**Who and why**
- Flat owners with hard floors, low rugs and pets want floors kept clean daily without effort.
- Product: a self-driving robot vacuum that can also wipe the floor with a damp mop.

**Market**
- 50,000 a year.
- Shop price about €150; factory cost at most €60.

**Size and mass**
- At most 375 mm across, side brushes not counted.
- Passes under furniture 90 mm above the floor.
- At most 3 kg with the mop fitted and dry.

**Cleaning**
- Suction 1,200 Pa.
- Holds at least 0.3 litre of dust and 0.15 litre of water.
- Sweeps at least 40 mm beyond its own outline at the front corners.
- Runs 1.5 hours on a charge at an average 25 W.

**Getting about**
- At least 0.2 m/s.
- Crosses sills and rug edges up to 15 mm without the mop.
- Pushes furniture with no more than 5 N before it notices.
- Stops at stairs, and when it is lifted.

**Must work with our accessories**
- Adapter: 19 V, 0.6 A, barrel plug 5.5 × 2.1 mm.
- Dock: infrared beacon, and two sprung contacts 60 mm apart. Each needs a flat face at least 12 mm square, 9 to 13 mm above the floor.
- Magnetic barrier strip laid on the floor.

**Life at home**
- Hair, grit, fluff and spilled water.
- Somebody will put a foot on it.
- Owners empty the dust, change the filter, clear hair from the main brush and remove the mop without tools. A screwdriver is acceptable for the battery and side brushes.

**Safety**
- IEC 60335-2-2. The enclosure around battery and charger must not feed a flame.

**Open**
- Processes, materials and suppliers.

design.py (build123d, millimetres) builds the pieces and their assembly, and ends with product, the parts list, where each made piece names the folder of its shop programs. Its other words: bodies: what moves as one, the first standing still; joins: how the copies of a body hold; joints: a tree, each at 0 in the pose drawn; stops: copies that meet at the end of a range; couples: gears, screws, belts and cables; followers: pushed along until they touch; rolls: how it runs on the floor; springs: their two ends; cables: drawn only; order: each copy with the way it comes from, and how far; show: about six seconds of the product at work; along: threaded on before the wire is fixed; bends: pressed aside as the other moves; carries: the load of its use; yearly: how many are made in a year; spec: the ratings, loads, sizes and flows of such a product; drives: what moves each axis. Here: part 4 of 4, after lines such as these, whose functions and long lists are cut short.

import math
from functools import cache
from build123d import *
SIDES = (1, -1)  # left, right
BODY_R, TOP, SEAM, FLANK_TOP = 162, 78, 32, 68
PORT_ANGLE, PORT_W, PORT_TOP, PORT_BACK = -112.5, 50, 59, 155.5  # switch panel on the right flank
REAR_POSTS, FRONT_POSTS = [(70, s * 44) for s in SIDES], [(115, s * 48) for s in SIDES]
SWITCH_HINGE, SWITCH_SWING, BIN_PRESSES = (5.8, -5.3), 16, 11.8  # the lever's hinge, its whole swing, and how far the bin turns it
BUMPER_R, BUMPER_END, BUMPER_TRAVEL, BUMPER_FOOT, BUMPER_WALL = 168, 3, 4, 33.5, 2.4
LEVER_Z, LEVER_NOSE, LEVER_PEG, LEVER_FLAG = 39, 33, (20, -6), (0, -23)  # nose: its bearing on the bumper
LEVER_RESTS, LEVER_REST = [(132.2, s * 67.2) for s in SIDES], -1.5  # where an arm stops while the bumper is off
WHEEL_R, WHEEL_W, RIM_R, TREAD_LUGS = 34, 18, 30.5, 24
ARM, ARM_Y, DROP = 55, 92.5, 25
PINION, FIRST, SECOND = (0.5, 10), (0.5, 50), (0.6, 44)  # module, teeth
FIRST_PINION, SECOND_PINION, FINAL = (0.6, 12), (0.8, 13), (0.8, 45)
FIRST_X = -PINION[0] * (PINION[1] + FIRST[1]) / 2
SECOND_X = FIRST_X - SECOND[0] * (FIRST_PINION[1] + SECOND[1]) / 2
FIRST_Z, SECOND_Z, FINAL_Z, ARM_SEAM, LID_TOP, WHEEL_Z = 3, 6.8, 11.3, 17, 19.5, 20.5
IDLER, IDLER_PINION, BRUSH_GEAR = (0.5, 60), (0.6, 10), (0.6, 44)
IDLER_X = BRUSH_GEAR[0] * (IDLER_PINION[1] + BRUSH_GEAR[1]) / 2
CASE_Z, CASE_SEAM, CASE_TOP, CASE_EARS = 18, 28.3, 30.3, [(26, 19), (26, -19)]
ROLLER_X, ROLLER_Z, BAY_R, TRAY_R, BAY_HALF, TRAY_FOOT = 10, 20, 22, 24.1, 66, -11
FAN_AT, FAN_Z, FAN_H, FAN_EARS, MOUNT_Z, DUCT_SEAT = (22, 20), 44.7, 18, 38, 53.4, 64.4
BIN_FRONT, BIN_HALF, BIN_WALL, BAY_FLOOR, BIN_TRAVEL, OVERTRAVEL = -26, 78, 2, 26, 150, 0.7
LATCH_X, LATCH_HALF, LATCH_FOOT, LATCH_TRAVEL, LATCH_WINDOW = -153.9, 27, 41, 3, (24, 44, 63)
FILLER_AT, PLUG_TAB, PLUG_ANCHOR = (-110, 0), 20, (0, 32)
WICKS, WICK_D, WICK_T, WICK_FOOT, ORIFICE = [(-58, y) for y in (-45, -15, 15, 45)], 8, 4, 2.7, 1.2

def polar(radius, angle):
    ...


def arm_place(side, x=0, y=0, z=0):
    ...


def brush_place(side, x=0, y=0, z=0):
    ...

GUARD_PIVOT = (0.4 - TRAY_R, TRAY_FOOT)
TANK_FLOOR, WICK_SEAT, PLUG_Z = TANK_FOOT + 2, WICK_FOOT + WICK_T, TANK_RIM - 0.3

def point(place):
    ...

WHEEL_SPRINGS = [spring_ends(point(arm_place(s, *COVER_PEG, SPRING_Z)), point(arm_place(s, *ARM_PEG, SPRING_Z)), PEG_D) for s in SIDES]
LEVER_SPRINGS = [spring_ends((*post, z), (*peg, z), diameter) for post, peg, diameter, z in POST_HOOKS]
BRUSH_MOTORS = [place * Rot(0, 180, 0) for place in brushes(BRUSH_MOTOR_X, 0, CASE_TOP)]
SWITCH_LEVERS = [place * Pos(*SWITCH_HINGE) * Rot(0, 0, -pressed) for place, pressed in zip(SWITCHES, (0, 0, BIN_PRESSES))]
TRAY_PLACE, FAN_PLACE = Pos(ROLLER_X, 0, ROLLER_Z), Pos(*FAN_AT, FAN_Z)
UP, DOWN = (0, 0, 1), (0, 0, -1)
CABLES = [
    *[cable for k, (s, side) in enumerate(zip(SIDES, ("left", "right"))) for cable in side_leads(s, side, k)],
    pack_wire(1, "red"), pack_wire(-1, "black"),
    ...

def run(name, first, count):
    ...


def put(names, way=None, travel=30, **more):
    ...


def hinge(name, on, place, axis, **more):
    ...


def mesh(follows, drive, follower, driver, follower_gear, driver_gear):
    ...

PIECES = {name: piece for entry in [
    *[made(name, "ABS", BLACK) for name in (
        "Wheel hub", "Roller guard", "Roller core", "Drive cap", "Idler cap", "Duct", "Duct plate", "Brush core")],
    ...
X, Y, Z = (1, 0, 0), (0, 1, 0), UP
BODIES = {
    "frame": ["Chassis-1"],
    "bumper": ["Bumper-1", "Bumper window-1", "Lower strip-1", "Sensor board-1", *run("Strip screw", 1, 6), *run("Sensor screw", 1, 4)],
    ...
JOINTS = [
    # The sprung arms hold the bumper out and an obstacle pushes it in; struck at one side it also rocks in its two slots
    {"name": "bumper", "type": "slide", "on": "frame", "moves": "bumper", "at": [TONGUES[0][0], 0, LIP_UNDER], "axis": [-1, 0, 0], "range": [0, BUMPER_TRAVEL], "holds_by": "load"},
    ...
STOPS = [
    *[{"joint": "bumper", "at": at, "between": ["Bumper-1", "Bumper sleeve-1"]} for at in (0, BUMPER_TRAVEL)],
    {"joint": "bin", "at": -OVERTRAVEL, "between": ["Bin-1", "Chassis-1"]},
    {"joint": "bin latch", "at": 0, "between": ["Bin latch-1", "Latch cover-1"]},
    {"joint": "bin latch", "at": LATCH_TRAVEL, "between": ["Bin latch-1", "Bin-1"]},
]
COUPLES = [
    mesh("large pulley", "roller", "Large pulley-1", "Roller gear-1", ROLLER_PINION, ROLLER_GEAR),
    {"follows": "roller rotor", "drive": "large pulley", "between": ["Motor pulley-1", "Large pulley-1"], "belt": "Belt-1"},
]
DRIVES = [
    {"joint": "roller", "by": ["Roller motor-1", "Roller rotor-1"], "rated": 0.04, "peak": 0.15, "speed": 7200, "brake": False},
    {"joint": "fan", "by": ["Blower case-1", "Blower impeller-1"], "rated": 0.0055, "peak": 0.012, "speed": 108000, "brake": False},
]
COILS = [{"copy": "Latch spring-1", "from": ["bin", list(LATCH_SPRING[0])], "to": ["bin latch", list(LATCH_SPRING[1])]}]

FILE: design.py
JOINS = [
    ["Top panel-1", "Top shell-1", "glue"], ["Bumper window-1", "Bumper-1", "glue"], ["Rocker switch-1", "Switch panel-1", "snap"], ["Speaker-1", "Chassis-1", "glue"],
    ["Battery socket-1", "Chassis-1", "snap"], ["Battery plug-1", "Battery socket-1", "press"], *[[f"Cliff window-{n}", f"Cliff housing-{n}", "glue"] for n in range(1, 5)],
    ["Battery pad-1", "Chassis-1", "glue"], ["Caster stem-1", "Caster fork-1", "press"], ["Caster pin-1", "Caster fork-1", "snap"],
    ["Motor pulley-1", "Roller rotor-1", "press"], ["Pulley pin-1", "Roller gearcase-1", "press"],
    ["Gear bearing outer ring-1", "Roller gearcase-1", "press"], ["Roller gear-1", "Gear bearing inner ring-1", "press"],
    ["Drive cap-1", "Roller core-1", "glue"], ["Idler cap-1", "Roller core-1", "glue"], ["Roller pin-1", "Idler cap-1", "press"], ["Bearing inner ring-1", "Roller pin-1", "press"],
    ["Bearing outer ring-1", "Bearing block-1", "press"], ["Roller guard-1", "Chassis-1", "snap"], ["Guard lip-1", "Roller guard-1", "glue"],
    ["Inlet gasket-1", "Roller tray-1", "glue"], ["Outlet gasket-1", "Duct plate-1", "glue"], ["Fan gasket-1", "Blower case-1", "glue"], ["Duct plate-1", "Duct-1", "weld"],
    ["Bin lid-1", "Bin-1", "snap"], ["Inlet flap-1", "Bin-1", "snap"], ["Latch cover-1", "Bin-1", "weld"], ["Mesh screen-1", "Filter frame-1", "glue"],
    ["Filter gasket-1", "Pleated filter-1", "glue"], ["Frame seal-1", "Filter frame-1", "glue"], ["Bin seal-1", "Bin lid-1", "glue"],
    ["Tank lid-1", "Tank-1", "weld"], ["Tank plug-1", "Tank lid-1", "press"], *[[wick, "Tank-1", "press"] for wick in run("Wick", 1, 4)],
    *[[f"Magnet-{n}", "Chassis-1" if n < 5 else "Tank lid-1", "glue"] for n in range(1, 9)],
    *[[f"Magnet-{n}", f"Magnet-{n + 4}", "magnet"] for n in range(1, 5)],
    *[join for n in (1, 2, 3) for join in ([f"Hook strip-{n}", "Tank-1", "glue"], [f"Loop strip-{n}", "Mop pad-1", "sew"])],
]
FOLLOWERS = [{"joint": "bin lever", "between": ["Switch lever-3", "Bin-1"], "toward": -1}]
BENDS, MODULES, GEARBOXES, BRUSHES = [], [], [], []

for n, (s, side) in enumerate(zip(SIDES, ("left", "right")), 1):
    housing, inner, outer, hub, lever = (f"{name} {side}-1" for name in ("Gear housing", "Inner cover", "Outer cover", "Brush hub", "Bumper arm"))
    arm, wheel, brush, out, inward = f"{side} arm", f"{side} wheel", f"{side} brush", (0, s, 0), (0, -s, 0)
    pins, tufts = run("Gear pin", 2 * n - 1, 2), run("Tuft", 2 * n - 1, 2)
    BODIES |= {
        arm: [housing, f"Gear lid-{n}", f"Wheel motor-{n}", f"Axle bush-{n}", f"Inner bush-{n}", *pins, *run("Lid screw", 3 * n - 2, 3), *run("Motor screw", 2 * n - 1, 2)],
        wheel: [f"Wheel hub-{n}", f"Tyre-{n}", f"Wheel axle-{n}", f"Final gear-{n}"],
        f"{side} second gear": [f"Second gear-{n}"],
        f"{side} first gear": [f"First gear-{n}"],
        f"{side} wheel rotor": [f"Wheel rotor-{n}", f"Motor pinion-{n}"],
        brush: [f"Brush gear-{n}", f"Brush core-{n}", hub, f"Brush screw-{n}", *tufts],
        f"{side} idler": [f"Brush idler-{n}"],
        f"{side} brush rotor": [f"Brush rotor-{n}", f"Motor pinion-{n + 2}"],
        f"{side} bumper arm": [lever],
        f"{side} drop lever": [f"Switch lever-{n}"],
    }
    JOINTS += [
        hinge(arm, "frame", arm_place(s, z=8), (0, -1, 0), range=[0, DROP], lifted=True),
        hinge(wheel, arm, arm_place(s, -ARM, 0, WHEEL_Z + WHEEL_W / 2), Y),
        hinge(f"{side} second gear", arm, arm_place(s, SECOND_X, 0, 10), Y),
        hinge(f"{side} first gear", arm, arm_place(s, FIRST_X, 0, 7), Y),
        hinge(f"{side} wheel rotor", arm, arm_place(s), Y),
        hinge(brush, "frame", brush_place(s, z=CASE_Z), (0, 0, -s)),
        hinge(f"{side} idler", "frame", brush_place(s, IDLER_X, 0, 24), (0, 0, -s)),
        hinge(f"{side} brush rotor", "frame", BRUSH_MOTORS[n - 1], (0, 0, -s)),
        hinge(f"{side} bumper arm", "frame", Pos(*FRONT_POSTS[n - 1], LEVER_Z + 8), (0, 0, s), range=[LEVER_REST, 10]),
        hinge(f"{side} drop lever", "frame", SWITCH_LEVERS[n - 1], Y, range=[0, SWITCH_SWING]),
    ]
    STOPS += [{"joint": arm, "at": at, "between": [housing, inner]} for at in (0, DROP)] + [{"joint": f"{side} bumper arm", "at": LEVER_REST, "between": [lever, "Chassis-1"]}]
    COUPLES += [
        mesh(f"{side} second gear", wheel, f"Second gear-{n}", f"Final gear-{n}", SECOND_PINION, FINAL),
        mesh(f"{side} first gear", f"{side} second gear", f"First gear-{n}", f"Second gear-{n}", FIRST_PINION, SECOND),
        mesh(f"{side} wheel rotor", f"{side} first gear", f"Motor pinion-{n}", f"First gear-{n}", PINION, FIRST),
        mesh(f"{side} idler", brush, f"Brush idler-{n}", f"Brush gear-{n}", IDLER_PINION, BRUSH_GEAR),
        mesh(f"{side} brush rotor", f"{side} idler", f"Motor pinion-{n + 2}", f"Brush idler-{n}", PINION, IDLER),
    ]
    DRIVES += [
        {"joint": wheel, "by": [f"Wheel motor-{n}", f"Wheel rotor-{n}"], "rated": 0.2, "peak": 0.6, "speed": 450, "brake": False},
        {"joint": brush, "by": [f"Brush motor-{n}", f"Brush rotor-{n}"], "rated": 0.025, "peak": 0.1, "speed": 1100, "brake": False},
    ]
    COILS += [
        {"copy": f"Wheel spring-{n}", "from": ["frame", list(WHEEL_SPRINGS[n - 1][0])], "to": [arm, list(WHEEL_SPRINGS[n - 1][1])]},
        {"copy": f"Bumper spring-{n}", "from": ["frame", list(LEVER_SPRINGS[n - 1][0])], "to": [f"{side} bumper arm", list(LEVER_SPRINGS[n - 1][1])]},
    ]
    FOLLOWERS += [{"joint": f"{side} bumper arm", "between": [lever, "Bumper-1"], "toward": -1}, {"joint": f"{side} drop lever", "between": [f"Switch lever-{n}", housing], "toward": -1}]
    BENDS += [[tufts[1], housing], *[[tuft_copy, "Caster roller-1"] for tuft_copy in tufts]]
    JOINS += [
        *[[pin, housing, "press"] for pin in (*pins, f"Inner bush-{n}")], *[[insert, hub, "overmould"] for insert in (*tufts, f"Brush core-{n}")],
        [f"Motor pinion-{n}", f"Wheel rotor-{n}", "press"], [f"Motor pinion-{n + 2}", f"Brush rotor-{n}", "press"], [f"Axle bush-{n}", f"Gear lid-{n}", "press"],
        [f"Final gear-{n}", f"Wheel axle-{n}", "press"], [f"Wheel hub-{n}", f"Wheel axle-{n}", "press"], [f"Tyre-{n}", f"Wheel hub-{n}", "overmould"],
        [f"Idler pin-{n}", f"Brush case-{n}", "press"], [f"Felt washer-{n}", "Chassis-1", "glue"], [f"Light gate-{n}", "Main board-1", "solder"],
    ]
    MODULES += [
        {"group": f"{side} axle", "steps": [put(f"Wheel axle-{n}"), put(f"Final gear-{n}", inward)]},
        {"group": f"{side} lid", "steps": [put(f"Gear lid-{n}"), put(f"Axle bush-{n}", inward)]},
        {"group": f"{side} tyre", "steps": [put(f"Wheel hub-{n}"), put(f"Tyre-{n}", in_place="poured")]},  # injection moulded over the hub
        {"group": f"{side} swing arm", "steps": [
            put([f"Wheel motor-{n}", f"Wheel rotor-{n}"]), put(f"Motor pinion-{n}", out), put(housing, out), put(run("Motor screw", 2 * n - 1, 2), out), put([*pins, f"Inner bush-{n}"], out),
            put(f"First gear-{n}", out), put(f"Second gear-{n}", out), put(f"@{side} axle", out), put(f"@{side} lid", out), put(run("Lid screw", 3 * n - 2, 3), out)]},
        {"group": f"{side} module", "steps": [
            put(inner), put([f"Microswitch-{n}", f"Switch lever-{n}"], out), put(f"Switch screw-{n}", out), put(f"@{side} swing arm", out, 70), put(f"Wheel spring-{n}", out, 45), put(f"@{side} tyre", out),
            put(outer, out), put(run("Cover screw", 3 * n - 2, 3), out)]},
        put(f"@{side} module", UP, 90), put(run("Module screw", 2 * n - 1, 2), UP, 70),
    ]
    GEARBOXES += [
        {"group": f"{side} brush motor", "steps": [put([f"Brush motor-{n}", f"Brush rotor-{n}"]), put(f"Motor pinion-{n + 2}", DOWN), put(f"Brush lid-{n}", DOWN), put(run("Motor screw", 2 * n + 3, 2), DOWN)]},
        *[put(f"{name}-{n}", UP, 60) for name in ("Brush case", "Idler pin", "Brush gear", "Brush idler")], put(f"@{side} brush motor", UP, 60), put(run("Case screw", 2 * n - 1, 2), UP, 60),
    ]
    BRUSHES += [
        {"group": f"{side} star", "steps": [put([f"Brush core-{n}", *tufts]), put(hub, in_place="poured")]},  # injection moulded over core and tufts
        put(f"Felt washer-{n}", DOWN), put(f"@{side} star", DOWN), put(f"Brush screw-{n}", DOWN),
    ]

RIGHT, LEFT, BACK = (0, -1, 0), Y, (-1, 0, 0)
PORT_OUT, PORT_IN = (*polar(1, PORT_ANGLE), 0), (*polar(-1, PORT_ANGLE), 0)
ORDER = [
    put("Chassis-1"), put([*run("Magnet", 1, 4), "Battery pad-1", *run("Charging pad", 1, 2)], DOWN, 60), put(run("Pad screw", 1, 2), DOWN),
    put([*run("Cliff housing", 1, 4), *run("Hall board", 1, 2), "Speaker-1", "Battery socket-1"], UP, 60), put(run("Cliff window", 1, 4), DOWN), put(run("Cliff board", 1, 4), UP, 60),
    put([*run("Cliff screw", 1, 4), *run("Hall screw", 1, 2)], UP, 60), put(["Microswitch-3", "Switch lever-3"], UP, 60), put("Switch screw-3", UP, 60),
    {"group": "caster roller", "steps": [put("Caster roller-1"), put("Caster pin-1", LEFT)]},
    {"group": "caster", "steps": [put("Caster fork-1"), put("Caster stem-1", UP), put("@caster roller", DOWN)]},
    put("@caster", DOWN, 45), put("Stem clip-1", path=[[-8, 0, 0], [0, 0, 40]]),
    *GEARBOXES, *MODULES,
    {"group": "roller module", "steps": [
        put("Roller gearcase-1"), put(["Gear bearing inner ring-1", "Gear bearing outer ring-1"], RIGHT), put("Pulley pin-1", RIGHT), put(["Roller motor-1", "Roller rotor-1"], LEFT), put(run("Roller motor screw", 1, 2), RIGHT), put("Roller gear-1", RIGHT),
        put("Large pulley-1", RIGHT), put("Belt-1", RIGHT), put("Motor pulley-1", RIGHT), put("Side plate-1", RIGHT), put(run("Plate screw", 1, 3), RIGHT),
        put("Roller tray-1", path=[[0, 6, 0], [0, 50, 0]]), put(run("Gearcase screw", 1, 2), RIGHT), put("Inlet gasket-1", BACK)]},
    put("@roller module", UP, 80), put(run("Tray screw", 1, 4), UP, 70),
    {"group": "blower", "steps": [put(["Blower case-1", "Blower impeller-1"]), put(run("Grommet", 1, 2), UP), put("Fan gasket-1", UP)]},
    {"group": "duct", "steps": [put("Duct-1"), put("Duct plate-1", BACK), put("Outlet gasket-1", BACK)]},
    put("@blower", UP, 40), put("@duct", UP, 40), put(run("Duct screw", 1, 2), UP),
    put(["Bumper arm left-1", "Bumper arm right-1"], UP, 40), put(run("Bumper spring", 1, 2), UP, 40),
    {"group": "main board", "steps": [put("Main board-1"), put(run("Light gate", 1, 2), DOWN)]}, put("@main board", UP), put(run("Board screw", 1, 4), UP),
    {"group": "switch panel", "steps": [put("Switch panel-1"), put(["Rocker switch-1", "Charging jack-1"], PORT_OUT), put("Jack nut-1", PORT_IN)]}, put("@switch panel", UP, 50),
    {"group": "filter frame", "steps": [put("Filter frame-1"), put(["Mesh screen-1", "Frame seal-1"], UP)]},
    {"group": "filter", "steps": [put("Pleated filter-1"), put("Filter gasket-1", DOWN)]},
    {"group": "bin lid", "steps": [put("Bin lid-1"), put("Bin seal-1", DOWN)]},
    {"group": "bin", "steps": [
        put("Bin-1"), put(["Latch spring-1", "Inlet flap-1"], UP, 50), put("Bin latch-1", UP, 40), put("Latch cover-1", UP), put("@filter frame", UP), put("@filter", UP), put("@bin lid", UP)]},
    put("@bin", BACK, BIN_TRAVEL),
    {"group": "bumper", "steps": [put("Bumper-1"), put("Bumper window-1", X, 150), put("Sensor board-1", DOWN), put(run("Sensor screw", 1, 4), DOWN)]},
    {"group": "top", "steps": [
        put("Top shell-1"), put("Top panel-1", UP), put("Light guide-1", DOWN, 50), put("Key spring-1", DOWN, 50), put("Touch board-1", DOWN, 50), put(run("Touch screw", 1, 2), DOWN, 50),
        put("@bumper", DOWN, 60), put(run("Bumper sleeve", 1, 2), DOWN, 50), put(run("Sleeve screw", 1, 2), DOWN, 50)]},
    put("@top", UP, 60), put(run("Shell screw", 1, 8), DOWN, 60), put("Lower strip-1", DOWN, 40), put(run("Strip screw", 1, 6), DOWN, 50),
    put(["Battery plug-1", "Battery-1"], DOWN, 60), put("Battery door-1", DOWN), put(run("Door screw", 1, 2), DOWN),
    {"group": "end bearing", "steps": [put("Bearing block-1"), put(["Bearing inner ring-1", "Bearing outer ring-1"], RIGHT)]},
    {"group": "roller", "steps": [
        put("Roller core-1"), put([*run("Roller blade", 1, 2), *run("Bristle strip", 1, 2)], LEFT, 125), put("Drive cap-1", RIGHT), put("Idler cap-1", LEFT), put("Roller pin-1", LEFT), put("@end bearing", LEFT)]},
    put("@roller", path=[[0, 5.7, 0], [0, 0, -45]]),
    {"group": "guard", "steps": [put("Roller guard-1"), put("Guard lip-1", BACK)]},
    put("@guard", DOWN, turn={"at": point(TRAY_PLACE * Pos(GUARD_PIVOT[0], 0, GUARD_PIVOT[1])), "axis": list(Y), "angle": 20}),
    *BRUSHES,
    {"group": "tank", "steps": [
        put("Tank-1"), put("Tank lid-1", UP), put([*run("Magnet", 5, 4), "Tank plug-1"], UP), put(run("Wick", 1, 4), DOWN),
        put(run("Hook strip", 1, 3) + run("Loop strip", 1, 3), DOWN), put("Mop pad-1", DOWN)]},
    put("@tank", DOWN),
]


product = {
    "name": "Robot vacuum with mop",
    "yearly": 50000,
    "pieces": PIECES,
    "bodies": BODIES,
    "joins": JOINS,
    "joints": JOINTS,
    "stops": STOPS,
    "couples": COUPLES,
    "followers": FOLLOWERS,
    "bends": BENDS,
    "springs": COILS,
    "drives": DRIVES,
    "rolls": {"along": [1, 0, 0], "wheels": [["left wheel", "Tyre-1"], ["right wheel", "Tyre-2"], ["caster roller", "Caster roller-1"]]},
    "cables": CABLES,
    "order": ORDER,
    "show": [
        {"move": {"fan": 720, "flap": 70}, "seconds": 0.3},
        {"move": {"roll": 300, "left brush": 1080, "right brush": 1080, "roller": 3600, "fan": 7200}, "seconds": 2.5, "steady": True},
        {"move": {"bumper": BUMPER_TRAVEL}, "seconds": 0.4},
        {"move": {"roll": 150, "bumper": 0, "caster": 180, "left brush": 1440, "right brush": 1440, "roller": 5040, "fan": 10080}, "seconds": 1.2},
        {"move": {"flap": 0, "bin latch": LATCH_TRAVEL}, "seconds": 0.4},
        {"move": {"bin": 110}, "seconds": 1.5},
    ],
    "carries": [{"on": ["Tank-1"], "newtons": 2}, {"on": ["Bin-1"], "newtons": 2}],
    "spec": {"size": [None, 2 * BUMPER_R, TOP], "grams": 2690, "volts": 14.4, "watts": 25, "run_hours": 1.5, "flows": [
        {"of": "air", "bar": 0.012, "in": [ROLLER_X - 10, 0, 10], "out": [FAN_AT[0] + 21, FAN_AT[1] + 30, FAN_Z + FAN_H / 2], "open": {"flap": 70}},
        {"of": "water", "bar": 0.0014, "in": [*FILLER_AT, 12], "out": [*WICKS[1], WICK_SEAT + 0.3]},
    ]},
}
